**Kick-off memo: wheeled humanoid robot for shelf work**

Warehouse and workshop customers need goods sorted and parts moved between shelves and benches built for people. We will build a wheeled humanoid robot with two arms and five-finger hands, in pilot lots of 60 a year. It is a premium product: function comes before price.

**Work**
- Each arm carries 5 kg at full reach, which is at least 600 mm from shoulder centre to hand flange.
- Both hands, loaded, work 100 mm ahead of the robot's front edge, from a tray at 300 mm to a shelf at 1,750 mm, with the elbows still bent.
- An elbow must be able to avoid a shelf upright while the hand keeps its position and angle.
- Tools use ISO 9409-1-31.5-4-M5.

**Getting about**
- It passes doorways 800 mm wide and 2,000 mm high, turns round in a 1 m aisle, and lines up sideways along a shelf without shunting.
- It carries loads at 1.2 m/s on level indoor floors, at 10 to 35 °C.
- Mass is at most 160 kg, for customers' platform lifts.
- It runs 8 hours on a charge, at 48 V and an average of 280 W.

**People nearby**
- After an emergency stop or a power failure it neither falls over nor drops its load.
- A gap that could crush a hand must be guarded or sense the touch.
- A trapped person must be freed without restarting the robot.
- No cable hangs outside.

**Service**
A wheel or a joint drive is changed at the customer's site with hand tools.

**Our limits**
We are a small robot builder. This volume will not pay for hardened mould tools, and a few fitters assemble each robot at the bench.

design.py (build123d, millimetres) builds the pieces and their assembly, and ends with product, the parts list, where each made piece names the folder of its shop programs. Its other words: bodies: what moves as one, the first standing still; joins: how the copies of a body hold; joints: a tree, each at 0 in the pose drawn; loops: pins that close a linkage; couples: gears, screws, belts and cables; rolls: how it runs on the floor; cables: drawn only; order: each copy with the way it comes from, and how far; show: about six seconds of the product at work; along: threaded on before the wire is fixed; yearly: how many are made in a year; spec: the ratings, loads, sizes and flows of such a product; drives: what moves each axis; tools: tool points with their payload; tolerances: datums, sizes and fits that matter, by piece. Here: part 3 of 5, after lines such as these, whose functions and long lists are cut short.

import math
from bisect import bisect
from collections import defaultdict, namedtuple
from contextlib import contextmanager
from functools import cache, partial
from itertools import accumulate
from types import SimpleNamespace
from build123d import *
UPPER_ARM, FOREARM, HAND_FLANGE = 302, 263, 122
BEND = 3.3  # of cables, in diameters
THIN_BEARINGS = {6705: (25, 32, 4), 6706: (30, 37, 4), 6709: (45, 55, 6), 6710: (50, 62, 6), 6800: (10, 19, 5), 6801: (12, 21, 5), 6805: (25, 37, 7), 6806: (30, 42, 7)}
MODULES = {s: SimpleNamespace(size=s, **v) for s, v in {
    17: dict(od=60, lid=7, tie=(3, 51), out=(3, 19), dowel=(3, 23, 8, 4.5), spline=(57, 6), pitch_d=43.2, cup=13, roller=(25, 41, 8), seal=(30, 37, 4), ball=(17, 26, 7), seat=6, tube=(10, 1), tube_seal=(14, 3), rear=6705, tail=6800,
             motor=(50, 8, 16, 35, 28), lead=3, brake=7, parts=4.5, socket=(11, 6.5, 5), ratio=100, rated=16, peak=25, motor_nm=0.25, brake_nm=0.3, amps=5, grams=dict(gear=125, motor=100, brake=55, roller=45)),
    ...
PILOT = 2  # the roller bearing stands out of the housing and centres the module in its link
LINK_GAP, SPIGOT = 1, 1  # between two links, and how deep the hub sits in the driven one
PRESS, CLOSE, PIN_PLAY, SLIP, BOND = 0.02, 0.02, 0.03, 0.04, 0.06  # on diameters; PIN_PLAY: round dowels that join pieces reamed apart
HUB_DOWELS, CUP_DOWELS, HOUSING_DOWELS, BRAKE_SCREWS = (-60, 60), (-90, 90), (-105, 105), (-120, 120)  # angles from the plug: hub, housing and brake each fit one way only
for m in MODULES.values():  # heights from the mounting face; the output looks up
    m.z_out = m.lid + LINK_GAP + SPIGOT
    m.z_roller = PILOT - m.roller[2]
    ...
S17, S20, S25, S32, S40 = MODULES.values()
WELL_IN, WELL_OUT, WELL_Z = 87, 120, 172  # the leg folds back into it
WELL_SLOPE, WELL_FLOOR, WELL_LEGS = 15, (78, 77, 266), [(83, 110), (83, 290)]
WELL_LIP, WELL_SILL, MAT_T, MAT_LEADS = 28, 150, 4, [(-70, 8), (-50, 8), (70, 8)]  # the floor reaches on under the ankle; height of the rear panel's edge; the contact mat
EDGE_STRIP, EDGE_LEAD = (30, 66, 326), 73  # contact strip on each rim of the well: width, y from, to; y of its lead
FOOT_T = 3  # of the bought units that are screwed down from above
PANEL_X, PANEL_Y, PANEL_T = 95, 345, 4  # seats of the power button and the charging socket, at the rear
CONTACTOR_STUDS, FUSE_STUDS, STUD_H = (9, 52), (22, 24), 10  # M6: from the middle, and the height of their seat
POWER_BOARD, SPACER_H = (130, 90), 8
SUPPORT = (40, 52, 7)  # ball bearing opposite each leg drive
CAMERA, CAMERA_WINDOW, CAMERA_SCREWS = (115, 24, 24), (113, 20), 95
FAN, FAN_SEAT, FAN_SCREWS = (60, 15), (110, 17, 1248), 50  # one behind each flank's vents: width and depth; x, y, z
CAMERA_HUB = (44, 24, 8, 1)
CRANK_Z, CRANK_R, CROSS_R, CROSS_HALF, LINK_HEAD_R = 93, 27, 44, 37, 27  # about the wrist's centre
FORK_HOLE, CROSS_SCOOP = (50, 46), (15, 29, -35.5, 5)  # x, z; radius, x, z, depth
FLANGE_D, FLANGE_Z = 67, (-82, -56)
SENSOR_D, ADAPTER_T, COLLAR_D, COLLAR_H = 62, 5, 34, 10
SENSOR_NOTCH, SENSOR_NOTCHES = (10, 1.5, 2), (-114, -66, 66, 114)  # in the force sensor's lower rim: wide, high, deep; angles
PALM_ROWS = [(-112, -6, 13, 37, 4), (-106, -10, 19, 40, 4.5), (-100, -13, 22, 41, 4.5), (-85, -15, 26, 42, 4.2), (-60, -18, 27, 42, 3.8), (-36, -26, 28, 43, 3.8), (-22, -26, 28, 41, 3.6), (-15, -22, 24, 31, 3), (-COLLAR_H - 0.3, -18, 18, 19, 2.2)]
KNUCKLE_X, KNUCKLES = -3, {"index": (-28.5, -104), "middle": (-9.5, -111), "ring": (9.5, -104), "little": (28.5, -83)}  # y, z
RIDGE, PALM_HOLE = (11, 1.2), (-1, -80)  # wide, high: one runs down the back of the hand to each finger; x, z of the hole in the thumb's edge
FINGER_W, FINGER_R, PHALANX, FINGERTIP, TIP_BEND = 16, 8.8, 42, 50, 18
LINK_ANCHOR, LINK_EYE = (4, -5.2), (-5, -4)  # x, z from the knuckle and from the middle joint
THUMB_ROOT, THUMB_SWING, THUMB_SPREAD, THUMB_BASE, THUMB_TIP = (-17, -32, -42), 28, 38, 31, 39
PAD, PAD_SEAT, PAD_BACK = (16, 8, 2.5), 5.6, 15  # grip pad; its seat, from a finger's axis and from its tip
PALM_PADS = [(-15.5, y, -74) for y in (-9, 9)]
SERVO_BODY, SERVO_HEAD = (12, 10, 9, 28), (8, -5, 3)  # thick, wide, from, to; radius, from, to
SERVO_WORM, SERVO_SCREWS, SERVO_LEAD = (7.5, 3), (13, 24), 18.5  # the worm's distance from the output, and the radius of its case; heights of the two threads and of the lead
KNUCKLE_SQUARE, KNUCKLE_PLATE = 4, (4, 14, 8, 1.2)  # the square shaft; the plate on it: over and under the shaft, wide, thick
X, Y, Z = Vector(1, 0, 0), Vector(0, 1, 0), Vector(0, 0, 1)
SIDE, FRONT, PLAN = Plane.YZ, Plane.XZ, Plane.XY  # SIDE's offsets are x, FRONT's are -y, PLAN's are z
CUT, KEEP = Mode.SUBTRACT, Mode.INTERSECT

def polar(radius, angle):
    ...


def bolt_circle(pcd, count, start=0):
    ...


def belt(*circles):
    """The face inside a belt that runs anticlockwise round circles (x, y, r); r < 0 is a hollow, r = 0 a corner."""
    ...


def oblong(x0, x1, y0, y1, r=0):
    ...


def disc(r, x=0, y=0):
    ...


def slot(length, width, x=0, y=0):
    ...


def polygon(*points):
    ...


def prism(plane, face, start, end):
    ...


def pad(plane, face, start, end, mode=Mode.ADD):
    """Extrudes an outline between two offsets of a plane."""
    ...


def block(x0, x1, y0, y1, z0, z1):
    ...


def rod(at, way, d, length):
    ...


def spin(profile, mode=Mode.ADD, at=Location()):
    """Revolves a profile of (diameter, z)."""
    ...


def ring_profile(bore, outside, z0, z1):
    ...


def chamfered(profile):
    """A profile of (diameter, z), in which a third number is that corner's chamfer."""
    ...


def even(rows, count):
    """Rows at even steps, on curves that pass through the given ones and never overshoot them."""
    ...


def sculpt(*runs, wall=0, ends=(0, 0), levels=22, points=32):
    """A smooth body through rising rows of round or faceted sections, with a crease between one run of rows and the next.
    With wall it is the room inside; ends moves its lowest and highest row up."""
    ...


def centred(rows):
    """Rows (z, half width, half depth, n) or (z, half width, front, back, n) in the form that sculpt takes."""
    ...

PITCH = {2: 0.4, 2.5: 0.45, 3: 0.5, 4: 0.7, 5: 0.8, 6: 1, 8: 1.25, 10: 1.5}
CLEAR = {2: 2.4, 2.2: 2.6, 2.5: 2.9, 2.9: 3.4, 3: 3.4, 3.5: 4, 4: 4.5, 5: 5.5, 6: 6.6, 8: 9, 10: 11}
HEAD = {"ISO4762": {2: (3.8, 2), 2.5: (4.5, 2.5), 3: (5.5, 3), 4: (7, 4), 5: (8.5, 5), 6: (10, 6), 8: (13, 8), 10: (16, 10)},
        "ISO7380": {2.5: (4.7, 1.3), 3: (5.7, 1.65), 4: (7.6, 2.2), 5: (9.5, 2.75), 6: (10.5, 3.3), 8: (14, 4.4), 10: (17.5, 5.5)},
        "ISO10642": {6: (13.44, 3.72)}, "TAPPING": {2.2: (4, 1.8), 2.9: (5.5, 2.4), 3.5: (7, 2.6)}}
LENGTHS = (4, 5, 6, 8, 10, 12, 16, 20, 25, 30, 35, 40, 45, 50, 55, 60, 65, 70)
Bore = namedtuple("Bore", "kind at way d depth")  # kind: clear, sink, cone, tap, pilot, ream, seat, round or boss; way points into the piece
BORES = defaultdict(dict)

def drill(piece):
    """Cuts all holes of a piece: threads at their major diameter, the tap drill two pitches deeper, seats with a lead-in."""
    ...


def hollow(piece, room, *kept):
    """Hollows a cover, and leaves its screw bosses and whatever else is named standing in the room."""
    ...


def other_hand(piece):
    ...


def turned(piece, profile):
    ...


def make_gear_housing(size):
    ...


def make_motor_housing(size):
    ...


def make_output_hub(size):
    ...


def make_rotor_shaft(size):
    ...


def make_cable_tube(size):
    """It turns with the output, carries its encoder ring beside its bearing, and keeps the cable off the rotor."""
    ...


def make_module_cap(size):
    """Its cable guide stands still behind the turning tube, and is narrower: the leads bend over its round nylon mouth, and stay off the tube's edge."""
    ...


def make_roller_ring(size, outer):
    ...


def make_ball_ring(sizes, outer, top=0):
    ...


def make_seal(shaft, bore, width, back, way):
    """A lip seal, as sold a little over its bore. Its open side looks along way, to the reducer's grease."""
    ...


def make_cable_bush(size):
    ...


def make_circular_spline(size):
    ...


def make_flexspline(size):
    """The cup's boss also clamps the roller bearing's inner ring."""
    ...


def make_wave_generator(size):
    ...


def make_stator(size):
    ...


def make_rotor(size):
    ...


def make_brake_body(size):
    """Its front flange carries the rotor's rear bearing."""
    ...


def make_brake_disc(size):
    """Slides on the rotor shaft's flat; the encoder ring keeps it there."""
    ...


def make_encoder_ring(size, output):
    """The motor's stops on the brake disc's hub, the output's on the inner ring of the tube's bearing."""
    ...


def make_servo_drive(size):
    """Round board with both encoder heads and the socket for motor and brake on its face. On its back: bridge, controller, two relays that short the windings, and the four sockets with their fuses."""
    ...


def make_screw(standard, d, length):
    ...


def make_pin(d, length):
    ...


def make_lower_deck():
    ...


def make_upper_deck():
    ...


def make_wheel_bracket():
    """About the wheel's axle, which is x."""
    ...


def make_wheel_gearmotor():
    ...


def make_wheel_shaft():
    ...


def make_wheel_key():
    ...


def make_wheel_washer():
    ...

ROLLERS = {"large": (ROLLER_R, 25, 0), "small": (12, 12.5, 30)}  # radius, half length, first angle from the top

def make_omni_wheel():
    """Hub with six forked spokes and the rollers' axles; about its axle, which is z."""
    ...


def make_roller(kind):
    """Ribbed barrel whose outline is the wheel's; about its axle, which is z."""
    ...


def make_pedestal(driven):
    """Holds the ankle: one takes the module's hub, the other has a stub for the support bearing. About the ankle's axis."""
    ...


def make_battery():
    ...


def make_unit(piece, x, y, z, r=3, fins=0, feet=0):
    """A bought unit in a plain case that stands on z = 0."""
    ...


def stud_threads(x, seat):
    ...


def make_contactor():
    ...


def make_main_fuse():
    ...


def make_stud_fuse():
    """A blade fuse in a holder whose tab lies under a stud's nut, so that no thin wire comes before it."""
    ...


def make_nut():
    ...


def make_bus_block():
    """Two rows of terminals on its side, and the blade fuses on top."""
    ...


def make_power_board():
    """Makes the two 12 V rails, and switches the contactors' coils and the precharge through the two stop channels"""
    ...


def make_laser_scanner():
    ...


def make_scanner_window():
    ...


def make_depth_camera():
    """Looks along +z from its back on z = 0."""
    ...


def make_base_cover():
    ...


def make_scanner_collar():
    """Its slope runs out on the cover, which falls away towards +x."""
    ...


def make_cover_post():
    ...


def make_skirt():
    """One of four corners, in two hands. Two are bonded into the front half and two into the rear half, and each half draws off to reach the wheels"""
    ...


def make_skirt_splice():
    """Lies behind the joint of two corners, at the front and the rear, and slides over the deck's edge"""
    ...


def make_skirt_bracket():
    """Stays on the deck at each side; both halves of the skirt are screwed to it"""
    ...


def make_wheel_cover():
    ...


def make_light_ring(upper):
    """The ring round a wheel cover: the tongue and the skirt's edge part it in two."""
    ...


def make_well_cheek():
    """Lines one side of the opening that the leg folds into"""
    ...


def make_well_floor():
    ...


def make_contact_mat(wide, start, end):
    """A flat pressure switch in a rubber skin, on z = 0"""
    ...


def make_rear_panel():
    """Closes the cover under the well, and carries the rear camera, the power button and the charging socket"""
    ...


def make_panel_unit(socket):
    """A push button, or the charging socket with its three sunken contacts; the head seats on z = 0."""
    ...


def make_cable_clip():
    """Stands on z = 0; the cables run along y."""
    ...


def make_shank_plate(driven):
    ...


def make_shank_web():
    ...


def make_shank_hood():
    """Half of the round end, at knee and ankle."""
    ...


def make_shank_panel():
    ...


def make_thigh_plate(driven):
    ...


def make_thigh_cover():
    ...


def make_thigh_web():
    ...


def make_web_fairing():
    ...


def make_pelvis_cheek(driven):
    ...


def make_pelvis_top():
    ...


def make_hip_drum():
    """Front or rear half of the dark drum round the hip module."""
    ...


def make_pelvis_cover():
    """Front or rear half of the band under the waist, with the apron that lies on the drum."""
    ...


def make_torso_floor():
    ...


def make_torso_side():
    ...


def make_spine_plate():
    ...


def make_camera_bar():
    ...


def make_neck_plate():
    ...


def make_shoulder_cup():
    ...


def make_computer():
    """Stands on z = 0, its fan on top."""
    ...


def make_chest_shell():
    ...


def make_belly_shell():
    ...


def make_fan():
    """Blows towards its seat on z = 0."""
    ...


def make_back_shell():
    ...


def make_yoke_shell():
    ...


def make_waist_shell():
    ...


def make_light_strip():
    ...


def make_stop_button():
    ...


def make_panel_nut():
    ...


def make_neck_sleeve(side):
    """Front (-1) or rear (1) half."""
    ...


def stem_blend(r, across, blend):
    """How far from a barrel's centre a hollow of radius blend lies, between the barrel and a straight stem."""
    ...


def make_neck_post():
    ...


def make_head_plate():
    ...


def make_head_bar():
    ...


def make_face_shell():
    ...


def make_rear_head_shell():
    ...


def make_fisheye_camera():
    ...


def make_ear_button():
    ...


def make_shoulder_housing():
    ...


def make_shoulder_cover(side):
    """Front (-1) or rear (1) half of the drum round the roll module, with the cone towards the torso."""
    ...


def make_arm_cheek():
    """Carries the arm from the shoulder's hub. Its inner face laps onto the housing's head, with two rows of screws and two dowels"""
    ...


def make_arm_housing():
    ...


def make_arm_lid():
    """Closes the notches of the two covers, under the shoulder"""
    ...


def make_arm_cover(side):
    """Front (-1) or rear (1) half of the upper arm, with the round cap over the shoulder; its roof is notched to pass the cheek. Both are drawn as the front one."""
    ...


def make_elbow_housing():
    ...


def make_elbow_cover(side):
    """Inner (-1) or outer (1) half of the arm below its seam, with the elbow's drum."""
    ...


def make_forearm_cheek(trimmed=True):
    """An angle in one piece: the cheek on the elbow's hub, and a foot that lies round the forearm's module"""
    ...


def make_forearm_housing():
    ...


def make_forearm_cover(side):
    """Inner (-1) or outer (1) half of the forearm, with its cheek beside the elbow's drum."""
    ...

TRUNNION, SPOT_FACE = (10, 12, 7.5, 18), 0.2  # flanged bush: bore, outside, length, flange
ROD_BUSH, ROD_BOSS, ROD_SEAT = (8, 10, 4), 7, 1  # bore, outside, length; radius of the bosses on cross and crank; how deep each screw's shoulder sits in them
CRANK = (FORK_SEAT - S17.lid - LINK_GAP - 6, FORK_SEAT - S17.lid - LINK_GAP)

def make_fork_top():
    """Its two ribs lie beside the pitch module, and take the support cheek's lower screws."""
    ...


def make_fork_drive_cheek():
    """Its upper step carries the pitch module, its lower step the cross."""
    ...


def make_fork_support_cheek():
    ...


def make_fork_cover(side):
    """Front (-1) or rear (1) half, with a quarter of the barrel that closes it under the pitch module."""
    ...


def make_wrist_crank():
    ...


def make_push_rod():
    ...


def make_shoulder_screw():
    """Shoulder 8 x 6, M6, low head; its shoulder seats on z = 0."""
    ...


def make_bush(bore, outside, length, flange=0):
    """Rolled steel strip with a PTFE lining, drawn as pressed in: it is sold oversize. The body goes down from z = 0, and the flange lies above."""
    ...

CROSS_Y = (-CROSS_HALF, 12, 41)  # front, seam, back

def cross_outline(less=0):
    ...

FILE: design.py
def make_wrist_cross(trimmed=True):
    """The push rod works on a boss that is one with it, and stands out past the fork's cheek."""
    end, face, wide = CRANK[0], -CROSS_HALF, ROD_BOSS + 0.5
    with BuildPart() as cross:
        pad(FRONT, cross_outline(), -CROSS_Y[1], -CROSS_Y[0])
        if trimmed:
            pad(SIDE, disc(ROD_BOSS, -CRANK_R), end, face)
        else:  # the ridge that the boss is cut from
            pad(FRONT, belt((end, wide, 0), (end, -wide, 0), (face - 5.5, -wide - 5.5, -5.5), (face, -wide - 6, 0), (face + 1, 0, 0), (face, wide + 6, 0), (face - 5.5, wide + 5.5, -5.5)), -CROSS_Y[1], -CROSS_Y[0])
        pad(FRONT, disc(S17.barrel / 2), -CROSS_Y[1], -CROSS_Y[0] - S17.lid, CUT)
        for k in (-1, 1):  # lightening slots, and the scoops in the lower corners
            pad(FRONT, arc_slot(37.2, 90 * k, 42, 3.7), -CROSS_Y[1], 22, CUT)
            pad(FRONT, disc(CROSS_SCOOP[0], k * CROSS_SCOOP[1], CROSS_SCOOP[2]), CROSS_HALF - CROSS_SCOOP[3], CROSS_HALF, CUT)
        drill("Wrist cross")
    return cross.part


def arc_slot(radius, middle, half, r):
    at = lambda rho, turn: Vector(*polar(rho, middle + turn))
    tip = lambda s: at(radius, s * half) + Vector(*polar(r, middle + s * (half + 90)))
    return Face(Wire([Edge.make_three_point_arc(at(radius + r, -half), at(radius + r, 0), at(radius + r, half)), Edge.make_three_point_arc(at(radius + r, half), tip(1), at(radius - r, half)),
                      Edge.make_three_point_arc(at(radius - r, half), at(radius - r, 0), at(radius - r, -half)), Edge.make_three_point_arc(at(radius - r, -half), tip(-1), at(radius + r, -half))]))


def make_cross_cap():
    with BuildPart() as cap:
        loft([FRONT.offset(-y) * cross_outline(less) for y, less in ((CROSS_Y[1], 0), (CROSS_Y[2] - 2, 0), (CROSS_Y[2], 2))], ruled=True)
        hollow("Cross cap", prism(FRONT, cross_outline(2.5), 2.5 - CROSS_Y[2], 0))
        pad(FRONT, disc(12), -50, -30, CUT)
        pad(SIDE, belt((34, -6, 4.5), (34, 6, 4.5)), -40, 40, CUT)  # cable ways
        drill("Cross cap")
    return cap.part


LINK_Y = (CROSS_HALF + LINK_GAP, CROSS_HALF + LINK_GAP + 7)  # ahead of the wrist's centre


def link_outline(grow, head):
    foot = FLANGE_Z[0] + 2.5
    half = [(9.5, foot + 3, 3 + grow), (9.5, foot + 19, 3 + grow), (38.2, -44, grow - 30), (20 + grow + 8, -stem_blend(head, 8 + grow, 20), -20)]
    return belt(*half, (0, 0, head), *[(-x, z, r) for x, z, r in half[::-1]])


def make_wrist_link():
    with BuildPart() as link:
        pad(FRONT, link_outline(0, 18), *LINK_Y)
        drill("Wrist link")
    return link.part

def make_link_cover(side):
    """Front (-1): over the driven link. Rear (1): the same shape, which leads the cable down to the hand."""
    name = "Link cover " + ("front" if side < 0 else "rear")
    plane, start = (FRONT, LINK_Y[0]) if side < 0 else (Plane((0, 0, 0), x_dir=-X, z_dir=Y), CROSS_Y[2] + 1)
    with BuildPart() as cover:
        pad(plane, link_outline(2.2, LINK_HEAD_R), start, start + 10.5)
        fillet(cover.faces().sort_by(Axis.Y)[0 if side < 0 else -1].edges(), 3)
        hollow(name if side > 0 else "", prism(plane, link_outline(0.3, LINK_HEAD_R - 2.5), start - 1, start + (7 if side < 0 else 8)))
        drill(name)
    return cover.part


def make_tool_flange():
    """Its face is ISO 9409-1-31.5-4-M5."""
    r, front, back = FLANGE_D / 2, -LINK_Y[0], CROSS_Y[2] + 1
    with BuildPart() as flange:
        pad(PLAN, belt((-10, front + 3, 3), (10, front + 3, 3), (0, 0, r), (8, back - 3, 3), (-8, back - 3, 3), (0, 0, r)), *FLANGE_Z)
        pad(PLAN, disc(r - 4), FLANGE_Z[0] + 11, FLANGE_Z[1], CUT)
        pad(PLAN, oblong(-4, 4, 20, 60), FLANGE_Z[1] - 8, FLANGE_Z[1], CUT)  # cable way
        drill("Tool flange")
    return flange.part


def make_force_sensor():
    top, low = FLANGE_Z[0], ADAPTER_T - HAND_FLANGE
    with BuildPart() as sensor:
        spin(chamfered([(10, top + 3), (19.97, top + 3, 0.5), (19.97, top), (SENSOR_D, top, 0.5), (SENSOR_D, top - 4), (SENSOR_D - 4, top - 4), (SENSOR_D - 4, top - 7), (SENSOR_D, top - 7), (SENSOR_D, low, 0.5), (10, low)]))
        for at in bolt_circle(SENSOR_D - 4, 12, 15):  # the overload stops show in its gap
            pad(PLAN, disc(1.7, *at), top - 7, top - 4)
        wide, high, deep = SENSOR_NOTCH
        for angle in SENSOR_NOTCHES:
            pad(PLAN.rotated((0, 0, angle)), oblong(SENSOR_D / 2 - deep, SENSOR_D, -wide / 2, wide / 2), low, low + high, CUT)
        drill("Force sensor")
    return sensor.part


def hand_adapter_profile():
    return chamfered([(12, ADAPTER_T), (SENSOR_D, ADAPTER_T, 0.4), (SENSOR_D, 0, 1), (COLLAR_D, 0), (COLLAR_D, -COLLAR_H, 0.4), (26, -COLLAR_H, 0.5), (26, 0), (12, 0)])


def make_hand_adapter():
    return turned("Hand adapter", hand_adapter_profile())


# ================================================================ hand
THUMB_PLANE = Location(THUMB_ROOT) * Rot(0, 0, -THUMB_SWING - 90)  # its x points where the thumb spreads
THUMB_JOINT = THUMB_PLANE * Rot(0, -THUMB_SPREAD, 0) * Pos(0, 0, -THUMB_BASE)
SWING_SERVO = Location(Plane((THUMB_ROOT[0], THUMB_ROOT[1], THUMB_ROOT[2] + 15), x_dir=X, z_dir=Y))
THUMB_SHAFT_Z = 2.5  # where the square shaft ends in the thumb's base
THUMB_HEEL, THUMB_LUG, THUMB_PIN = -18, -22.5, (3, 20, 4)  # the thumb's second bearing, and the palm's lug, under the thumb's root; the pin, and how deep it runs in the heel
PALM_SPLIT, HAND_BOARD = 3.2, (-72, -40, 20)  # x; z from, to, half width


@cache
def palm_body(wall=0):
    return sculpt([(z, x0, x1 - 0.7 * wall * (z <= -100), -w, w, n) for z, x0, x1, w, n in PALM_ROWS], wall=wall, ends=(-1, -wall) if wall else (0, 0))


def finger_room():
    return [block(-40, KNUCKLE_X + sum(SERVO_WORM) + 0.4, y - 9.51 - 9 * (y < -20), y + 9.51 + 9 * (y > 20), -130, z + FINGER_R + 1.2) for y, z in KNUCKLES.values()]


def servo_pocket(way_out):
    """Room for a finger servo's body, open towards its +x."""
    thick, wide, _, end = SERVO_BODY
    return block(-thick / 2, thick / 2 + way_out, -wide / 2 - 0.15, wide / 2 + 0.15, 0, end + 0.2)


PALM_PAD_SEATS = [Location(Plane(at, x_dir=Y, z_dir=-X)) for at in PALM_PADS]
FINGER_PAD_SEAT, THUMB_PAD_SEAT = (turn * Location(Plane((-PAD_SEAT, 0, PAD_BACK - length), x_dir=Z, z_dir=-X)) for turn, length in ((Rot(0, TIP_BEND, 0), FINGERTIP), (Location(), THUMB_TIP)))


def pad_pocket():
    return prism(PLAN, slot(PAD[0] + 0.6, PAD[1] + 0.6), 0, 5)


def make_grip_pad():
    with BuildPart() as grip:
        pad(PLAN, slot(*PAD[:2]), 0, PAD[2])
        fillet(grip.faces().sort_by(Axis.Z)[-1].edges(), 1.5)
    return grip.part


def make_palm():
    """The hand's chassis: stub for the collar, pockets for five servos and the controller."""
    x, y, z = THUMB_ROOT
    with BuildPart() as palm:
        add(palm_body().intersect(block(-40, PALM_SPLIT, -60, 60, -130, 0)))
        spin(chamfered([(0, -0.3), (25.8, -0.3, 0.6), (25.8, -COLLAR_H - 8), (0, -COLLAR_H - 8)]))
        add([rod((0, 0, 1), -Z, 9, 48), *finger_room()], mode=CUT)
        add([Pos(KNUCKLE_X, ky, kz) * servo_pocket(20) for ky, kz in KNUCKLES.values()], mode=CUT)
        add([SWING_SERVO * servo_pocket(40), SWING_SERVO * block(-8.4, 40, -5.15, 5.15, -8.4, 9), SWING_SERVO * block(17, 40, -5.15, 5.15, 9, 32)], mode=CUT)
        add(block(-40, x + 11, -60, y + 11, z - 34, z + 10), mode=CUT)  # the thumb swings here
        low = THUMB_HEEL + THUMB_PIN[2] - THUMB_PIN[1]  # the lug for the thumb's pin
        spin(chamfered([(0, THUMB_LUG), (11, THUMB_LUG, 1.5), (11, low), (0, low)]), at=Location(THUMB_ROOT))
        pad(PLAN, belt((x + 1.5, y + 1.5, 3), (x + 13, y + 1.5, 3), (x + 13, y + 13, 3), (x + 1.5, y + 13, 3)), z + low, z + THUMB_LUG - 1.5)
        add([rod((x, y, z + low), Z, THUMB_PIN[0] + BOND, THUMB_PIN[1]), rod((x, y, z + 15), Z, 6.4, 20)], mode=CUT)  # for the pin, and for the square shaft from above
        add(block(-8, 10, -27, -18, -66, -60), mode=CUT)  # way for the thumb's lead
        add([at * pad_pocket() for at in PALM_PAD_SEATS], mode=CUT)
        pad(FRONT, disc(1.3, *PALM_HOLE), 30, 60, CUT)
        add(block(-4, 10, -HAND_BOARD[2] - 0.5, HAND_BOARD[2] + 0.5, HAND_BOARD[0] + 8, HAND_BOARD[1] + 0.5), mode=CUT)
        drill("Palm left")
    return palm.part


def make_hand_back():
    with BuildPart() as back:
        add(palm_body().intersect(block(PALM_SPLIT, 40, -60, 60, -130, 0)))
        add([(Pos(RIDGE[1], 0) * palm_body()).intersect(prism(SIDE, belt((0.9 * y, -100, RIDGE[0] / 2), (0.7 * y, -30, RIDGE[0] / 2 - 1)), 10, 40)).solid() for y, _ in KNUCKLES.values()])
        hollow("Hand back left", palm_body(2))
        add([rod((0, 0, 0), -Z, 26.4, COLLAR_H + 8.3), *finger_room()], mode=CUT)
        drill("Hand back left")
    return back.part


def make_finger_servo():
    """Worm gear servo: its hollow output is the y axis, its motor and spur stage point up, and its worm lies behind the wheel. A stud on its cheek anchors the finger's link."""
    (thick, wide, start, end), (r, y0, y1), (worm, worm_r) = SERVO_BODY, SERVO_HEAD, SERVO_WORM
    with BuildPart() as case:
        pad(FRONT, belt((0, 0, r), (worm, 0, worm_r), (worm, start - worm_r, worm_r), (-thick / 2, start, 0)), -y1, -y0)
        add(block(-thick / 2, thick / 2, -wide / 2, wide / 2, start, end))
        pad(FRONT, disc(1, *LINK_ANCHOR), -wide / 2 + 0.1, -y1)
        pad(FRONT, disc(4.05), -10, 10, CUT)
        drill("Finger servo")
    return case.part


def square(play=0):
    half = (KNUCKLE_SQUARE + play) / 2
    return oblong(-half, half, -half, half)


def make_finger_servo_output():
    with BuildPart() as hub:
        pad(FRONT, disc(4) - square(SLIP), -SERVO_HEAD[2], -SERVO_HEAD[1])
    return hub.part


def make_knuckle_shaft():
    with BuildPart() as shaft:
        pad(PLAN, square(), 0, FINGER_W)
        chamfer(shaft.edges(), 0.3)
    return shaft.part


def knuckle_outline(play=0):
    over, under, wide, _ = KNUCKLE_PLATE
    return oblong(-wide / 2 - play, wide / 2 + play, -under - play, over + play, 2 + play)


def make_knuckle_plate():
    """Takes a servo's torque from the square shaft, and spreads it into the nylon over its length."""
    with BuildPart() as plate:
        pad(PLAN, knuckle_outline() - square(0.1), 0, KNUCKLE_PLATE[3])
    return plate.part


def knuckle_seats():
    """In both cheeks of a finger: the pocket for a knuckle plate, and the way for the shaft."""
    for y in (-1, 1):
        pad(FRONT, knuckle_outline(0.15), y * (FINGER_W / 2 - KNUCKLE_PLATE[3]), y * FINGER_W, CUT)
    pad(FRONT, square(0.4), -FINGER_W, FINGER_W, CUT)


CLEVIS = SERVO_BODY[1] / 2 + 0.25


def make_phalanx():
    """A channel, open to the palm, between the knuckle and the middle joint."""
    with BuildPart() as bone:
        pad(FRONT, belt((0, 0, FINGER_R), (0, -PHALANX, FINGER_R - 0.8)), -FINGER_W / 2, FINGER_W / 2)
        fillet(bone.faces().filter_by(Axis.Y).edges(), 2)
        pad(FRONT, polygon((-12, 12), (12, 12), (12, -FINGER_R), (6.4, -FINGER_R), (6.4, FINGER_R + 0.3 - PHALANX), (12, FINGER_R + 0.3 - PHALANX), (12, -60), (-12, -60)), -CLEVIS, CLEVIS, CUT)
        knuckle_seats()
        add(rod((0, -10, -PHALANX), Y, 2.6, 20), mode=CUT)
    return bone.part


def fingertip_body(length, start, wide):
    rows = [(-length, 2.2, 2.6, 2), (1.5 - length, 4.6, 4.8, 2.2), (5 - length, 6.2, 6.6, 2.5), (-length / 2, 7.6, wide - 0.4, 2.9), (-start, 8.3, wide, 3.4)]
    return sculpt(centred(rows), points=24)


def make_fingertip():
    """About the middle joint, bent as it hangs."""
    with BuildPart() as tip:
        add(Rot(0, TIP_BEND, 0) * fingertip_body(FINGERTIP, FINGER_R - 0.3, FINGER_W / 2))
        pad(FRONT, belt((0, 0, 7.9), (*polar(14, -90 - TIP_BEND), 6)), -SERVO_HEAD[2], CLEVIS - 0.3)
        add([rod((0, SERVO_HEAD[2], 0), Y, 19, 10), rod((0, 0.3 - CLEVIS, 0), -Y, 19, 10)], mode=CUT)
        add([rod((0, -10, 0), Y, 2.7, 20), rod((LINK_EYE[0], -10, LINK_EYE[1]), Y, 2.1, 20)], mode=CUT)
        curled = belt((0, 0, FINGER_R - 0.5), (*polar(PHALANX, 175), FINGER_R + 0.3))  # room for the phalanx in a fist
        for ends in ((-10, 0.3 - CLEVIS), (CLEVIS - 0.3, 10)):
            pad(FRONT, curled, *ends, CUT)
        add(FINGER_PAD_SEAT * pad_pocket(), mode=CUT)
    return tip.part


LINK_ENDS = [LINK_ANCHOR, (LINK_EYE[0], LINK_EYE[1] - PHALANX)]


def make_finger_link():
    with BuildPart() as link:
        pad(FRONT, belt(*[(*end, 2) for end in LINK_ENDS]), -SERVO_HEAD[2] - 1.4, -SERVO_HEAD[2] - 0.2)
        drill("Finger link")
    return link.part


THUMB_PLATE = Location((0, 0, 9.5 - KNUCKLE_PLATE[3]), 90)  # the knuckle plate on the thumb's base


def make_thumb_base():
    """Swings between the first thumb servo above and a pin in the palm below, and holds the second servo; about the thumb's root."""
    slant, top = Rot(0, -THUMB_SPREAD, 0), 9.5
    with BuildPart() as base:
        pad(PLAN, belt((0, 0, 9.5), (KNUCKLE_PLATE[1] - 3, -2, 4.5), (KNUCKLE_PLATE[1] - 3, 2, 4.5)), -3, top)
        fillet(base.faces().sort_by(Axis.Z)[-1].edges(), 1)
        add(slant * prism(PLAN, oblong(-8.8, 8.8, -8, 8, 4), FINGER_R + 0.7 - THUMB_BASE, 0))
        pad(PLAN, disc(4.2), THUMB_HEEL, -6)
        add([slant * Pos(0, 0, -THUMB_BASE) * servo_pocket(0.2), slant * rod((-3, -12, SERVO_LEAD - THUMB_BASE), Y, 2.6, 24), rod((0, 0, THUMB_HEEL), Z, THUMB_PIN[0] + 0.2, THUMB_PIN[2] + 0.2)], mode=CUT)
        add([THUMB_PLATE * prism(PLAN, knuckle_outline(0.15), 0, 2), prism(PLAN, square(0.2), THUMB_SHAFT_Z, top)], mode=CUT)
        drill("Thumb base")
    return base.part


def make_thumb_tip():
    with BuildPart() as tip:
        add(fingertip_body(THUMB_TIP, 6, FINGER_W / 2 + 0.6))
        pad(FRONT, belt((0, 0, FINGER_R), (0, -10, 7)), -FINGER_W / 2, FINGER_W / 2)
        pad(FRONT, oblong(-20, 20, -FINGER_R, 20), -CLEVIS, CLEVIS, CUT)
        knuckle_seats()
        add(THUMB_PAD_SEAT * pad_pocket(), mode=CUT)
    return tip.part


# ================================================================ putting it together
PIECES, MAKERS, PLACES = {}, {}, defaultdict(list)
BODIES, JOINS, JOINTS, LOOPS, COUPLES, DRIVES, CABLES, TOOLS, ORDER = defaultdict(list, base=[]), [], [], [], [], [], [], [], []
STEPS, TOGETHER = [ORDER], set()
WHITE, DARK, GREY, BLACK = "#e6e5e9 paint", "#3b3a3f paint", "#85848b paint", "#1b1b1d plastic"
AL, AL_HARD = "aluminium 6061-T6", "aluminium 7075-T6"


def dot(a, b):
    return sum(p * q for p, q in zip(a, b))


def matrix(place):
    move = place.wrapped.Transformation()
    return [[move.Value(row, column) for column in (1, 2, 3, 4)] for row in (1, 2, 3)]


class Frame:
    """A place on the robot; a flipped one is the mirror image on its right side."""

    def __init__(self, place=Location(), flip=False):
        self.place, self.flip = place, flip
        self.rows = [[-c if flip and k == 0 else c for c in row] for k, row in enumerate(matrix(place))]

    def __mul__(self, move):
        return Frame(self.place * move, self.flip)

    def way(self, v):
        return Vector(*(dot(row[:3], v) for row in self.rows))

    def point(self, *p):
        return Vector(*(dot(row, (*p, 1)) for row in self.rows))

    def axis(self, v):
        return -self.way(v) if self.flip else self.way(v)

    def location(self, even="y"):
        """For a piece that is its own mirror image in x, y or z."""
        if not self.flip:
            return self.place
        x, z = (-way if even == name else way for name, way in (("x", X), ("z", Z)))
        return Location(Plane(self.point(0, 0, 0), x_dir=self.way(x), z_dir=self.way(z)))


def facing(at, z, x=None):
    return Location(Plane(Vector(at), x_dir=x, z_dir=z))


def numbers(v):
    return [round(c, 9) + 0.0 for c in v]


def made(name, maker, material, finish, *args):
    MAKERS[name], PIECES[name] = lambda: maker(*args), {"folder": name.lower().replace(" ", "_"), "material": material, "finish": finish}


def handed(name, maker, material, finish, *args):
    made(name + " left", maker, material, finish, *args)
    made(name + " right", lambda: other_hand(shape(name + " left")), material, finish)


def bought(name, sold_as, maker, *args, **facts):
    MAKERS[name], PIECES[name] = lambda: maker(*args), {"bought": sold_as, **facts}


@cache
def shape(name):
    return MAKERS[name]()


def copies(name):
    return [place * shape(name) for place in PLACES[name]]


def put(name, frame, body, even="y"):
    name += "" if name in PIECES else " right" if frame.flip else " left"
    PLACES[name].append(frame.location(even))
    BODIES[body].append(copy := f"{name}-{len(PLACES[name])}")
    return copy


def step(parts, way=None, travel=0, path=()):
    """The next step of assembly; the parts come from that way, or back along a path of several moves."""
    coming = {"from": numbers(way), "travel": round(travel, 1)} if way else {"path": [numbers(move) for move in path]} if path else {}
    STEPS[-1].append({"put": [parts] if isinstance(parts, str) else list(parts), **coming})
    return parts


def fit(name, frame, body, way=None, travel=0, even="y"):
    return step(put(name, frame, body, even), way and frame.way(way), travel)


@contextmanager
def group(name, way=None, travel=0, path=()):
    """What is built aside on the bench, and then put in as one."""
    STEPS.append([])
    yield
    ORDER.append({"group": name, "steps": STEPS.pop()})
    step("@" + name, way, travel, path)


def join(a, b, how):
    """In a round metal seat, glue is retaining compound."""
    JOINS.append([a, b, how])


def bore(copy, kind, at, way, d, depth):
    """Notes a hole in the copy's piece; at and way are the robot's."""
    name, _, number = copy.rpartition("-")
    back = matrix(PLACES[name][int(number) - 1].inverse())
    at, way = (tuple(round(dot(row, v), 6) + 0.0 for row in back) for v in ((*at, 1), (*way, 0)))
    BORES[name].setdefault((kind, *(round(c + 0.0013, 2) for c in at + way), d), Bore(kind, at, way, d, round(depth, 3)))


def screws(frame, screw, spots, out, grip, through, into, body, sink=0, boss=0, post=0, past=0):
    """Screws that seat at spots, with their heads grip further along out. sink: counterbore above the heads; boss, post: length of a
    cover's boss on the head's and on the tip's side. past: how far a hub or collar that they pass stands out."""
    standard, d, length = screw
    sold_as = f"{standard} {'M' * (standard != 'TAPPING')}{d}x{length}"
    name = {"ISO4762": "Cap screw ", "ISO7380": "Button screw ", "ISO10642": "Countersunk screw ", "TAPPING": "Tapping screw "}[standard] + sold_as.split()[1]
    bought(name, sold_as + " 12.9" * (standard == "ISO4762") + " with thread-locking patch" * (standard != "TAPPING"), make_screw, *screw)
    head, placed, through = HEAD[standard][d][0], defaultdict(list), [through] if isinstance(through, str) else through
    for k, spot in enumerate(spots):
        at, up = frame.point(*spot), frame.way(out[k] if isinstance(out, list) else out)
        top = at + up * grip
        for copy in through:
            bore(copy, "clear", top, -up, CLEAR[d], grip + 0.3)
        if sink:
            bore(through[0], "sink", top + up * sink, -up, math.ceil(2 * head + 1.3) / 2, sink)
        if standard == "ISO10642":
            bore(through[0], "cone", top, -up, head, head / 2 - d / 2)
        if boss:
            bore(through[0], "boss", at, up, head + 4, boss)
        if post:
            bore(into, "boss", at, -up, 2.7 * d, post)
        if standard == "TAPPING":
            bore(into, "pilot", at + up * 0.3, -up, round(0.78 * d, 1), length - grip + 1.3)
        elif into:
            bore(into, "tap", at, -up, d, length - grip + 1.5 * PITCH[d])
        placed[tuple(numbers(up))].append(put(name, Frame(facing(top, up)), body))
    for up, alike in placed.items():
        step(alike, up, length + sink + past)


def dowels(frame, d, length, spots, out, deep, into, body):
    """Hardened pins, pressed deep into a joint's face at spots; they stand out of it along out."""
    name, up = f"Dowel {d}x{length}", frame.way(out)
    bought(name, f"ISO8734 {d}x{length} hardened dowel pin, m6", make_pin, d, length, material="hardened steel, 60 HRC", finish="ground steel")
    for spot in spots:
        bore(into, "ream", frame.point(*spot), -up, d - PRESS, deep + 0.3)
    for pin in step([put(name, Frame(facing(frame.point(*spot) - up * deep, up)), body) for spot in spots], up, 2 * length):
        join(pin, into, "press")


def dowel_holes(frame, d, spots, out, link, thick, play=PIN_PLAY):
    """The sliding holes for a joint's dowels, through the piece that is screwed on."""
    for spot in spots:
        bore(link, "ream", frame.point(*spot) + frame.way(out) * thick, -frame.way(out), d + play, thick + 0.5)


def pinned(frame, d, length, spots, out, thick, through, into, body):
    """A joint that is screwed up on a mandrel through its bearing seats, and then reamed together and pinned."""
    dowel_holes(frame, d, spots, out, through, thick, play=CLOSE)
    dowels(frame, d, length, spots, out, length / 2, into, body)
    TOGETHER.add((through.rpartition("-")[0], into.rpartition("-")[0]))


def cap_screw(d, at_least):
    return "ISO4762", d, next(n for n in LENGTHS if n >= at_least)


def hinge(name, on, moves, frame, at, axis, span=None):
    JOINTS.append({"name": name, "type": "hinge", "on": on, "moves": moves, "at": numbers(frame.point(*at)), "axis": numbers(frame.axis(axis)), **({"range": list(span)} if span else {})})


def cable(d, *legs, finish="black rubber"):
    """Each leg is (body, frame, corners...); the corners are rounded to BEND diameters."""
    corners = [(body, frame.point(*p)) for body, frame, *points in legs for p in points]
    ways = [(b - a).normalized() for (_, a), (_, b) in zip(corners, corners[1:])]
    path = [(*corners[0], ways[0])]
    for (body, at), come, go in zip(corners[1:], ways, ways[1:]):
        back = BEND * d * math.tan(math.radians(come.get_angle(go)) / 2)
        path += [(body, at - come * back, come), (body, at + go * back, go)]
    path += [(*corners[-1], ways[-1])]
    path = [path[0], *(b for a, b in zip(path, path[1:-1]) if min((b[1] - a[1]).length, (b[1] - path[-1][1]).length) > d / 2), path[-1]]
    CABLES.append({"d": d, "finish": finish, "through": [[body, numbers(at), numbers(way)] for body, at, way in path]})


# ---------------------------------------------------------------- the pieces
for s, m in MODULES.items():
    g, (od, stack, _, _, motor_bore) = m.grams, m.motor
    made(f"Gear housing {s}", make_gear_housing, AL, "#b4b3b9 anodised aluminium", s)
    made(f"Motor housing {s}", make_motor_housing, AL, "#b4b3b9 anodised aluminium", s)
    made(f"Output hub {s}", make_output_hub, AL_HARD, "#6f6c66 hard anodised aluminium", s)
    made(f"Rotor shaft {s}", make_rotor_shaft, AL_HARD, "aluminium", s)
    made(f"Cable tube {s}", make_cable_tube, "stainless steel 304", "stainless steel", s)
    made(f"Module cap {s}", make_module_cap, "PA12", "#9a999f plastic", s)
    gear = f"strain wave reducer, short cup component set {s} with large bore, {m.ratio} to 1, {m.rated} N m"
    bought(f"Reducer circular spline {s}", gear, make_circular_spline, s, material="cast iron", finish="grey steel", grams=round(0.5 * g["gear"]))
    bought(f"Reducer flexspline {s}", gear, make_flexspline, s, material="alloy steel", finish="bright steel", grams=round(0.2 * g["gear"]))
    bought(f"Reducer wave generator {s}", gear, make_wave_generator, s, material="bearing steel", finish="bright steel", grams=round(0.3 * g["gear"]))
    motor = f"frameless torque motor {od} x {stack}, bore {motor_bore}, {m.motor_nm} N m, 48 V"
    bought(f"Motor stator {s}", motor, make_stator, s, material="laminated silicon steel and copper", finish="copper", grams=round(0.71 * g["motor"]))
    bought(f"Motor rotor {s}", motor, make_rotor, s, material="steel ring with neodymium magnets", finish="nickel", grams=round(0.29 * g["motor"]))
    brake = f"spring-applied hollow brake {m.brake_nm} N m, 24 V, {od + 2} x {m.brake}, with bearing flange"
    bought(f"Brake {s}", brake, make_brake_body, s, material="steel", finish="blackened steel", grams=round(0.85 * g["brake"]))
    bought(f"Brake disc {s}", brake, make_brake_disc, s, material="steel", finish="grey steel", grams=round(0.15 * g["brake"]))
    for side, outer in (("outer", True), ("inner", False)):
        bought(f"Output bearing {side} ring {s}", "crossed roller bearing {} x {} x {}, width ground to 0/-0.02".format(*m.roller), make_roller_ring, s, outer, material="bearing steel", finish="bright steel", grams=round(g["roller"] * (0.42 + 0.16 * outer)))
        bought(f"Rotor bearing {side} ring {s}", "sealed double-row angular contact ball bearing {} x {} x {}".format(*m.ball), make_ball_ring, m.ball, outer, m.z_motor - 2, material="bearing steel", finish="bright steel")
    bought(f"Output seal {s}", "rotary shaft seal {} x {} x {}, nbr".format(*m.seal), make_seal, *m.seal, PILOT + m.seal[2], -1, material="rubber NBR", finish="black rubber")
    bought(f"Tube seal {s}", "rotary shaft seal {} x {} x {}, nbr".format(m.tube[0], *m.tube_seal), make_seal, m.tube[0], *m.tube_seal, m.z_stack - m.tube_seal[1], 1, material="rubber NBR", finish="black rubber")
    bought(f"Cable bush {s}", f"nylon sleeve bush {m.tube[0] - 2 * m.tube[1]:g} x {m.tube[0]} x {m.bush}", make_cable_bush, s, material="PA6", finish=BLACK)
    bought(f"Motor encoder ring {s}", f"magnetic encoder ring {m.brake_seat + 9}, absolute 17 bit", make_encoder_ring, s, False, material="steel", finish="blackened steel")
    bought(f"Output encoder ring {s}", f"magnetic encoder ring {m.ball[0] + 2}, absolute 19 bit", make_encoder_ring, s, True, material="steel", finish="blackened steel")
    bought(f"Servo drive {s}", f"round servo drive board {m.board_d}, 48 V {m.amps} A, {3 * m.amps} A peak, separate logic supply, EtherCAT, two encoder readers, brake output, safe torque off, "
           "normally closed relays that short the windings, fused power sockets", make_servo_drive, s, material="FR4", finish="#1f6b3a plastic", grams=round(m.board_d ** 2 / 130))

made("Lower deck", make_lower_deck, "mild steel S235", "black paint")
made("Upper deck", make_upper_deck, "aluminium 5052-H32", "aluminium")
for name, maker, *args in [
        ("Wheel bracket", make_wheel_bracket), ("Ankle support pedestal", make_pedestal, False), ("Shank web", make_shank_web), ("Pelvis top", make_pelvis_top),
        ("Pelvis drive cheek", make_pelvis_cheek, True), ("Pelvis support cheek", make_pelvis_cheek, False), ("Torso floor", make_torso_floor), ("Torso side", make_torso_side), ("Spine plate", make_spine_plate),
        ("Camera bar", make_camera_bar), ("Neck plate", make_neck_plate), ("Neck post", make_neck_post), ("Head plate", make_head_plate), ("Head bar", make_head_bar), ("Shoulder cup", make_shoulder_cup),
        ("Shoulder housing", make_shoulder_housing), ("Arm housing", make_arm_housing), ("Forearm housing", make_forearm_housing), ("Fork top", make_fork_top)]:
    made(name, maker, AL, "aluminium", *args)
for name, maker, *args in [("Shank drive plate", make_shank_plate, True), ("Shank support plate", make_shank_plate, False), ("Tool flange", make_tool_flange), ("Hand adapter", make_hand_adapter)]:
    made(name, maker, AL, WHITE, *args)
for name, maker, *args in [("Thigh drive plate", make_thigh_plate, True), ("Thigh support plate", make_thigh_plate, False), ("Push rod", make_push_rod), ("Wrist crank", make_wrist_crank),
                           ("Ankle drive pedestal", make_pedestal, True), ("Arm cheek", make_arm_cheek), ("Fork drive cheek", make_fork_drive_cheek), ("Fork support cheek", make_fork_support_cheek), ("Wrist link", make_wrist_link)]:
    made(name, maker, AL_HARD, "aluminium", *args)
handed("Elbow housing", make_elbow_housing, AL, "aluminium")
handed("Forearm cheek", make_forearm_cheek, AL_HARD, "aluminium")
made("Wrist cross", make_wrist_cross, AL_HARD, WHITE)
made("Thigh web", make_thigh_web, AL, DARK)
made("Base cover", make_base_cover, "ABS", WHITE)
handed("Skirt", make_skirt, "ABS", DARK)
handed("Well cheek", make_well_cheek, "PA12", DARK)
made("Well floor", make_well_floor, "ABS", DARK)
made("Shank hood", make_shank_hood, "ABS", WHITE)
made("Thigh cover", make_thigh_cover, "ABS", WHITE)
made("Finger link", make_finger_link, "stainless steel 304", "stainless steel")
made("Knuckle plate", make_knuckle_plate, "stainless steel 304", WHITE)
made("Wheel washer", make_wheel_washer, "mild steel S235", "zinc steel")
for name, maker, finish, *args in [
        ("Scanner collar", make_scanner_collar, WHITE), ("Cover post", make_cover_post, "white plastic"), ("Skirt splice", make_skirt_splice, "white plastic"), ("Skirt bracket", make_skirt_bracket, "white plastic"),
        ("Rear panel", make_rear_panel, WHITE),
        ("Belly shell", make_belly_shell, WHITE), ("Arm lid", make_arm_lid, WHITE), ("Shank panel", make_shank_panel, WHITE), ("Pelvis cover", make_pelvis_cover, WHITE), ("Arm cover front", make_arm_cover, WHITE, -1),
        ("Arm cover rear", make_arm_cover, WHITE, 1),
        ("Web fairing", make_web_fairing, "#47464c paint"), ("Hip drum", make_hip_drum, DARK), ("Chest shell", make_chest_shell, WHITE), ("Back shell", make_back_shell, WHITE), ("Yoke shell", make_yoke_shell, WHITE),
        ("Waist shell", make_waist_shell, WHITE), ("Neck sleeve front", make_neck_sleeve, DARK, -1), ("Neck sleeve rear", make_neck_sleeve, DARK, 1), ("Face shell", make_face_shell, "#434247 paint"),
        ("Rear head shell", make_rear_head_shell, DARK), ("Ear button", make_ear_button, WHITE), ("Shoulder cover front", make_shoulder_cover, WHITE, -1), ("Shoulder cover rear", make_shoulder_cover, WHITE, 1),
        ("Cross cap", make_cross_cap, WHITE), ("Link cover front", make_link_cover, WHITE, -1), ("Link cover rear", make_link_cover, WHITE, 1),
        ("Finger phalanx", make_phalanx, WHITE), ("Fingertip", make_fingertip, WHITE), ("Thumb base", make_thumb_base, WHITE), ("Thumb tip", make_thumb_tip, WHITE)]:
    made(name, maker, "PA12", finish, *args)
for name, maker, *args in [("Elbow cover inner", make_elbow_cover, -1), ("Elbow cover outer", make_elbow_cover, 1), ("Forearm cover inner", make_forearm_cover, -1), ("Forearm cover outer", make_forearm_cover, 1),
                           ("Fork cover front", make_fork_cover, -1), ("Fork cover rear", make_fork_cover, 1), ("Palm", make_palm), ("Hand back", make_hand_back)]:
    handed(name, maker, "PA12", WHITE, *args)
made("Power board", make_power_board, "FR4", "#1f6b3a plastic")
made("Wheel cover", make_wheel_cover, "acrylic", GREY)
made("Wheel ring", make_light_ring, "acrylic", "white plastic", True)
made("Wheel ring end", make_light_ring, "acrylic", "white plastic", False)

GEARMOTOR = "flat planetary servo gearmotor 48 V 400 W, 20 to 1, 20 N m, with encoder, brake with hand release, and drive with separate logic supply"
bought("Wheel gearmotor", GEARMOTOR, make_wheel_gearmotor, material="aluminium", finish="black paint", grams=1900)
bought("Wheel gearmotor shaft", GEARMOTOR, make_wheel_shaft, material="steel", finish="bright steel", grams=400)
bought("Wheel key", "parallel key DIN 6885 A 6 x 6 x 28", make_wheel_key, material="steel C45", finish="steel")
OMNI = "omni wheel 204 mm, 12 polyurethane rollers, 80 kg, bore 20 with keyway"
bought("Omni wheel hub", OMNI, make_omni_wheel, material="aluminium", finish="black paint", grams=900)
for kind in ROLLERS:
    bought(f"Omni wheel {kind} roller", OMNI, make_roller, kind, material="polyurethane", finish="black rubber", grams=130 if kind == "large" else 20)
bought("Battery", "lithium-ion battery pack 48 V 24 Ah, 1150 Wh, with protection board, thermistor, fuse, charging port and enable input", make_battery, material="lithium cells in a steel case", finish="#24426e paint", grams=8200)

bought("Contactor", "DC contactor 48 V 100 A, 12 V coil, with mirror contact", make_contactor, material="PA6-GF30", finish=BLACK, grams=190, threads=stud_threads(*CONTACTOR_STUDS))
bought("Main fuse", "bolt-in fuse 58 V 80 A in holder", make_main_fuse, material="brass in PA6", finish="#c0281e plastic", grams=45, threads=stud_threads(*FUSE_STUDS))
for name, amps in (("Logic fuse", 15), ("Precharge fuse", 3)):
    bought(name, f"blade fuse 58 V {amps} A in a holder for an M6 stud", make_stud_fuse, material="brass in PA6", finish="#c0281e plastic", grams=14)
bought("Terminal nut", "ISO4032 M6 with thread-locking patch", make_nut)
bought("Bus block", "distribution terminal block 100 A, drive and logic rails, 12 ways with blade fuses 58 V", make_bus_block, material="brass in PA6", finish="#8d8c92 plastic", grams=260)
CONTACT = dict(material="rubber NBR", finish="black rubber")
bought("Contact mat", "self-adhesive safety contact mat, four-wire, 12 V, trips at 30 N", make_contact_mat, 2 * WELL_IN - 2, 1 - WELL_LIP, WELL_FLOOR[2] - 1, grams=210, **CONTACT)
bought("Contact strip", "self-adhesive safety contact strip, four-wire, 12 V, trips at 15 N", make_contact_mat, *EDGE_STRIP, grams=35, **CONTACT)
bought("Fan", "axial fan {0} x {0} x {1}, 12 V 2 W, 10 L/s, 45 Pa, with tachometer".format(*FAN), make_fan, material="PBT-GF30", finish=BLACK, grams=45)
for name, sold_as, sizes, finish, grams in [
        ("Motion controller", "real-time motion and safety controller 12 V 12 W, EtherCAT master, two delayed safety outputs, contact mat input, power hold relay, inertial unit, wireless stop receiver, Ethernet switch, USB 3", (130, 56, 48, 4, 5, 12), "#55565c paint", 480),
        ("Torso junction", "EtherCAT and Ethernet junction box with fused 48 V ways, a 19 V 100 W and a 12 V 15 W converter", (100, 64, 24, 4), "#55565c paint", 210),
        ("Camera hub", "self-powered four-port USB 3 hub board, 48 V in, 5 V 3 A out, 0.9 A a port", CAMERA_HUB, "#1f6b3a plastic", 12),
        ("Braking resistor", "brake chopper 56 V with aluminium-cased resistor 4.7 ohm 200 W", (120, 44, 24, 2, 4), "#c9a23a anodised aluminium", 260),
        ("Precharge resistor", "aluminium-cased resistor 10 ohm 50 W", (50, 16, 16, 1, 0, 11), "#c9a23a anodised aluminium", 32),
        ("Docking contacts", "charging contact plate, two poles, 58 V 20 A", (90, 46, 3, 5), "brass", 60),
        ("Microphone array", "four-microphone array board, USB 5 V", (112, 10, 2, 1), "#1f6b3a plastic", 6),
        ("Hand controller", "six-channel servo controller board, 48 V in, 12 V 4 A out, EtherCAT", (40, 24, 5, 2), "#1f6b3a plastic", 8)]:
    bought(name, sold_as, make_unit, name, *sizes, material="FR4" if "board" in sold_as else "brass in PA6" if name == "Docking contacts" else "aluminium", finish=finish, grams=grams)
SCANNER = "360 degree laser scanner (lidar) 12 V 6.5 W, Ethernet"
bought("Laser scanner", SCANNER, make_laser_scanner, material="aluminium", finish="#b4b3b9 paint", grams=240)
bought("Laser scanner window", SCANNER, make_scanner_window, material="PC", finish=BLACK, grams=25)
bought("Depth camera", "stereo colour and depth camera 115 x 24 x 24, USB 3, 5 V 3 W", make_depth_camera, material="aluminium", finish="#2a2a2d plastic", grams=105)
bought("Fisheye camera", "fisheye camera module, 190 degrees, 5 V 1 W", make_fisheye_camera, material="aluminium", finish=BLACK, grams=12)
bought("Computer", "embedded AI computer 19 V 60 W with heat sink and fan", make_computer, material="aluminium", finish="#55565c paint", grams=900)
bought("Light strip", "side-glow LED light guide strip, cyan, 12 V 2 W", make_light_strip, material="acrylic", finish="#1fc8e6 plastic", grams=8)
STOP = "panel emergency stop switch, round contact body for a 22 mm hole, mushroom 40, two NC contacts"
bought("Stop button", STOP, make_stop_button, material="PA6", finish="#c0281e plastic", grams=40, threads=[{"male": True, "d": 22, "pitch": 1, "from": (0, 0, 0), "to": (0, 0, -14)}])
for name, sold_as, socket in (("Power button", "latching two-pole stainless push switch for a 22 mm hole, flush, 5 A", False), ("Brake release button", "momentary stainless push switch for a 22 mm hole, flush, 5 A", False),
                              ("Charging socket", "panel charging socket 22 mm, 58 V 20 A, three touch-proof female contacts", True)):
    bought(name, sold_as, make_panel_unit, socket, material="stainless steel 304", finish="stainless steel", grams=34, threads=[{"male": True, "d": 22, "pitch": 1, "from": (0, 0, 0), "to": (0, 0, -16)}])
bought("Panel nut", "panel nut M22 x 1", make_panel_nut, material="PA6", finish=BLACK, grams=3, threads=[{"male": False, "d": 22, "pitch": 1, "from": (0, 0, -PANEL_T), "to": (0, 0, -PANEL_T - 6)}])
bought("Cable clip", "self-adhesive nylon cable clip 34 x 20", make_cable_clip, material="PA6", finish=BLACK, grams=2)
bought("Grip pad", "self-adhesive silicone pad {} x {} x {}".format(*PAD), make_grip_pad, material="silicone", finish="#e6e5e9 rubber")
bought("Force sensor", "six-axis force and torque sensor 62 mm, 500 N, 25 N m, 12 to 48 V, ISO 9409-1-31.5-4-M5", make_force_sensor, material="aluminium", finish=WHITE, grams=210)
SERVO = "micro worm gear servo 12 V 3 W, 0.6 N m, self-locking, hollow output with square 4, with encoder"
bought("Finger servo", SERVO, make_finger_servo, material="steel", finish="#c8c7cc paint", grams=21)
bought("Finger servo output", SERVO, make_finger_servo_output, material="steel", finish="bright steel", grams=1)
for side, outer in (("outer", True), ("inner", False)):
    for code, sizes in THIN_BEARINGS.items():
        bought(f"Bearing {code} {side} ring", "deep groove ball bearing {}-2RS, {} x {} x {}".format(code, *sizes), make_ball_ring, sizes, outer, material="bearing steel", finish="bright steel")
    bought(f"Support bearing {side} ring", "deep groove ball bearing 6808-2RS, 40 x 52 x 7, 4.5 kN", make_ball_ring, SUPPORT, outer, material="bearing steel", finish="bright steel")
BUSH = dict(material="mild steel strip with sintered bronze and PTFE lining", finish="tin-plated steel")
bought("Trunnion bush", "flanged composite bush {} x {} x {}, flange {}".format(*TRUNNION), make_bush, *TRUNNION, **BUSH)
bought("Rod bush", "wrapped composite bush {} x {} x {}".format(*ROD_BUSH), make_bush, *ROD_BUSH, **BUSH)
bought("Trunnion pin", "hardened and ground hinge pin 10 g6 x 14", make_pin, 9.99, 14, material="hardened steel, 60 HRC", finish="ground steel")
for name, d, length in (("Flange pin", 5, 10), ("Finger pin", 2.5, 16), ("Link pin", 2, 8), ("Thumb pin", *THUMB_PIN[:2])):
    bought(name, f"ISO2338 {d}x{length}", make_pin, d, length)
bought("Knuckle shaft", "square key DIN 6885 B 4 x 4 x 16", make_knuckle_shaft, material="steel C45", finish="bright steel")
bought("Shoulder screw", "low-head shoulder screw 8 x 6, M6, 12.9, ground, with thread-locking patch", make_shoulder_screw, material="alloy steel 12.9", finish="bright steel",
       threads=[{"male": True, "d": 6, "pitch": 1, "from": (0, 0, 0), "to": (0, 0, -5)}])
bought("Spacer", "turned spacer sleeve 6 x 3.2 x 8", turned, "", ring_profile(3.2, 6, 0, SPACER_H), material="aluminium", finish="aluminium")


# ---------------------------------------------------------------- one joint module
def module(name, m, frame, housing, output, link, travel, turn=0):
    """Builds a module on the bench, and screws it to the plate of link. housing, output: the bodies on its two sides; turn: how far its output stands turned."""
    s, rotor, front, rear, turned_frame = m.size, name + " rotor", frame.way(Z), frame.way(-Z), frame * Rot(0, 0, turn)
    part = lambda piece, body: put(f"{piece} {s}", turned_frame if body == output else frame, body)
    bearing = lambda code, top, *bodies: step([put(f"Bearing {code} {side} ring", frame * Pos(0, 0, top), body) for side, body in zip(("outer", "inner"), bodies)], rear, 30)
    (tie, tie_pcd), (out, out_pcd), (pin, pin_pcd, pin_length, pin_depth), long = m.tie, m.out, m.dowel, 20 - m.z_cap
    clocking = radial(tie_pcd / 2, HOUSING_DOWELS, 0)[0]
    with group(name + " module", rear, travel):
        gear = step(part("Gear housing", housing))
        rollers = step([part("Output bearing outer ring", housing), part("Output bearing inner ring", output)], front, 20)
        hub = step(part("Output hub", output), front, 25)
        pins = radial(out_pcd / 2, CUP_DOWELS, m.z_roller)[0] * (s < 32)  # in the two large sizes the screws alone grip with 550 and 1050 N m
        if pins:
            dowels(turned_frame, min(out, 4), 8, pins, -Z, 8 - min(m.boss, 4.5), hub, output)
        cup = step(part("Reducer flexspline", output), rear, 50)
        dowel_holes(turned_frame, min(out, 4), pins, -Z, cup, m.boss, play=0.1)  # the spigot alone centres the cup; the pins take over where the screws' grip ends
        screws(turned_frame, cap_screw(out, m.boss + min(1.4 * out, 12)), [(*p, m.z_roller) for p in bolt_circle(out_pcd, 6)], -Z, m.boss, cup, hub, output)
        spline = step(part("Reducer circular spline", housing), rear, 30)
        with group(name + " motor", rear, 30):
            motor = step(part("Motor housing", housing))
            balls = step([part("Rotor bearing outer ring", housing), part("Rotor bearing inner ring", rotor)], rear, long)
            shaft = step(part("Rotor shaft", rotor), rear, long)
            wave = step(part("Reducer wave generator", rotor), front, 25)
            gland = step(part("Tube seal", rotor), rear, long)
            stator, magnets = step([part("Motor stator", housing), part("Motor rotor", rotor)], rear, long)
            rear_balls = bearing(m.rear, m.z_magnets - 0.2, housing, rotor)  # its outer ring floats
            brake, _ = step([part("Brake", housing), part("Brake disc", rotor)], rear, 30)
            screws(frame, ("ISO7380", 3, 5), *radial(m.motor[0] / 2 + 1, BRAKE_SCREWS, m.z_brake - m.brake / 2), 2.5, motor, brake, housing)
        length = max(n for n in LENGTHS if n <= 0.5 * tie - m.z_motor - 0.3)
        grip = length - 1.5 * tie
        screws(frame, ("ISO4762", tie, length), [(*p, m.z_motor) for p in bolt_circle(tie_pcd, 6)], Z, grip, [gear, spline], motor, housing, sink=-m.z_motor - grip)
        tube = step(part("Cable tube", output), rear, long)
        tail_balls = bearing(m.tail, m.z_tail, rotor, output)
        bush = step(part("Cable bush", output), front, 15)
        rings = step([part("Motor encoder ring", rotor), part("Output encoder ring", output)], rear, 15)
        board = step(part("Servo drive", housing), rear, 15)
        cap = step(part("Module cap", housing), rear, 20)
        screws(frame, ("ISO4762", 2.5, 8), [(*p, m.z_board) for p in bolt_circle(m.board_pcd, 3, 60)], -Z, 4.2, [cap, board], brake, housing, sink=m.z_board - m.z_cap - 4.2)
        dowels(turned_frame, pin, pin_length, radial(pin_pcd / 2, HUB_DOWELS, m.z_out)[0], Z, pin_depth, hub, output)
        dowels(frame, tie, 8 if tie == 3 else 10 if tie == 4 else 16, clocking, Z, 1.5 * tie, gear, housing)
    bore(link, "seat", frame.point(0, 0, 0), front, m.roller[1] + SLIP, PILOT)
    bore(link, "seat", frame.point(0, 0, m.lid), rear, m.seal[1], m.lid)
    dowel_holes(frame, tie, clocking, Z, link, m.lid)
    grip = m.lid - tie - 0.2
    screws(frame, cap_screw(tie, grip + 1.5 * tie), [(*p, 0) for p in bolt_circle(tie_pcd, 6, 30)], Z, grip, link, gear, housing, sink=m.lid - grip, past=m.z_out - m.lid + pin_length - pin_depth + 1)
    seal = step(part("Output seal", housing), front, 25)  # it stops on the roller bearing's outer ring
    for a, b in ((rollers[0], gear), (hub, rollers[1]), (shaft, balls[1]), (shaft, rear_balls[1]), (tube, tail_balls[1]), (seal, link), (gland, shaft)):
        join(a, b, "press")
    for a, b in ((balls[0], motor), (stator, motor), (magnets, shaft), (wave, shaft), (tube, hub), (bush, hub), (rings[0], shaft), (rings[1], tube)):
        join(a, b, "glue")
    cable(m.lead, (housing, frame, (m.lead_r, 0, m.z_brake + 0.5), (m.lead_r, 0, m.z_end - 0.5)))
    return SimpleNamespace(name=name, m=m, frame=frame, hub_frame=turned_frame, housing=housing, output=output, hub=hub, rotor=rotor, gear=[wave, cup], motor=[stator, magnets])


def on_hub(drive, link, thick, grip):
    """Screws a link, thick beyond the hub's face and grip under the screws' heads, to a module's output. Two dowels carry the torque with the screws, and keep the joint's zero."""
    m, frame = drive.m, drive.hub_frame
    d, pcd = m.out
    bore(link, "round", frame.point(0, 0, m.z_out - SPIGOT), frame.way(Z), m.seal[0] + SLIP, SPIGOT)
    bore(link, "round" if m.size > 20 else "clear", frame.point(0, 0, m.z_out + thick), frame.way(-Z), int(pcd - HEAD["ISO4762"][d][0] - 3.4), thick)
    for spot in radial(m.dowel[1] / 2, HUB_DOWELS, m.z_out)[0]:
        bore(link, "ream", frame.point(*spot), frame.way(Z), m.dowel[0] + PIN_PLAY, thick + 0.5)
    screws(frame, cap_screw(d, grip + 1.5 * d), [(*p, m.z_out) for p in bolt_circle(pcd, 6, 30)], Z, grip, link, drive.hub, drive.output, sink=thick - grip)


def driven(drive, sense, span, speed, backwards=False, joint=None):
    """The joint of a module; sense: 1 if it counts positive about the module's own axis. backwards: the housing is on the moving link."""
    m, name = drive.m, joint or drive.name
    on, moves = (drive.output, drive.housing) if backwards else (drive.housing, drive.output)
    hinge(name, on, moves, drive.frame, (0, 0, 0), Z * sense, span)
    hinge(drive.rotor, drive.housing, drive.rotor, drive.frame, (0, 0, m.z_wall), Z * (-sense if backwards else sense))
    COUPLES.append({"follows": drive.rotor, "drive": name, "ratio": -m.ratio, "between": drive.gear, "unit": True})
    DRIVES.append({"joint": drive.name, "by": drive.motor, "rated": m.rated, "peak": m.peak, "speed": speed, "brake": True})


def support(plate, body, frame, inner, other):
    """A ball bearing in the plate opposite a leg module."""
    face = frame * facing((-inner - S40.lid, 0, 0), -X)
    bore(plate, "seat", face.point(0, 0, 0), X, SUPPORT[1] - PRESS, SUPPORT[2])
    bore(plate, "round", face.point(0, 0, 0), X, SUPPORT[1] - 4, S40.lid)
    rings = step([put("Support bearing outer ring", face, body), put("Support bearing inner ring", face, other)], -X, 20)
    join(rings[0], plate, "press")
    return rings[1]


def radial(r, angles, *z):
    """Spots on a cylinder about z, and the ways out of it."""
    return [(*polar(r, a), h) for a in angles for h in z], [Vector(*polar(1, a)) for a in angles for _ in z]


def depth_camera(frame, body, mount, thick, way=Z):
    camera = fit("Depth camera", frame, body, way, 30)
    screws(frame, cap_screw(4, thick + 4), [(x * CAMERA_SCREWS / 2, 0, 0) for x in (-1, 1)], -Z, thick, mount, camera, body)


def unit(name, frame, mount, body, thick, spots, d=4):
    """A bought unit that stands on a plate, screwed from behind it."""
    copy = fit(name, frame, body, Z, 100)
    screws(frame, ("ISO7380", d, cap_screw(d, thick + 1.2 * d)[2]), [(*p, 0) for p in spots], -Z, thick, mount, copy, body)
    return copy


def footed(name, frame, spots, d=4, grip=FOOT_T, sink=0, on=None):
    """A bought unit that is screwed to a deck from above, so that it is changed with the robot standing."""
    copy = fit(name, frame, "base", Z, 100)
    screws(frame, cap_screw(d, grip + 1.25 * d), [(*p, 0) for p in spots], Z, grip, copy, on or deck, "base", sink=sink)
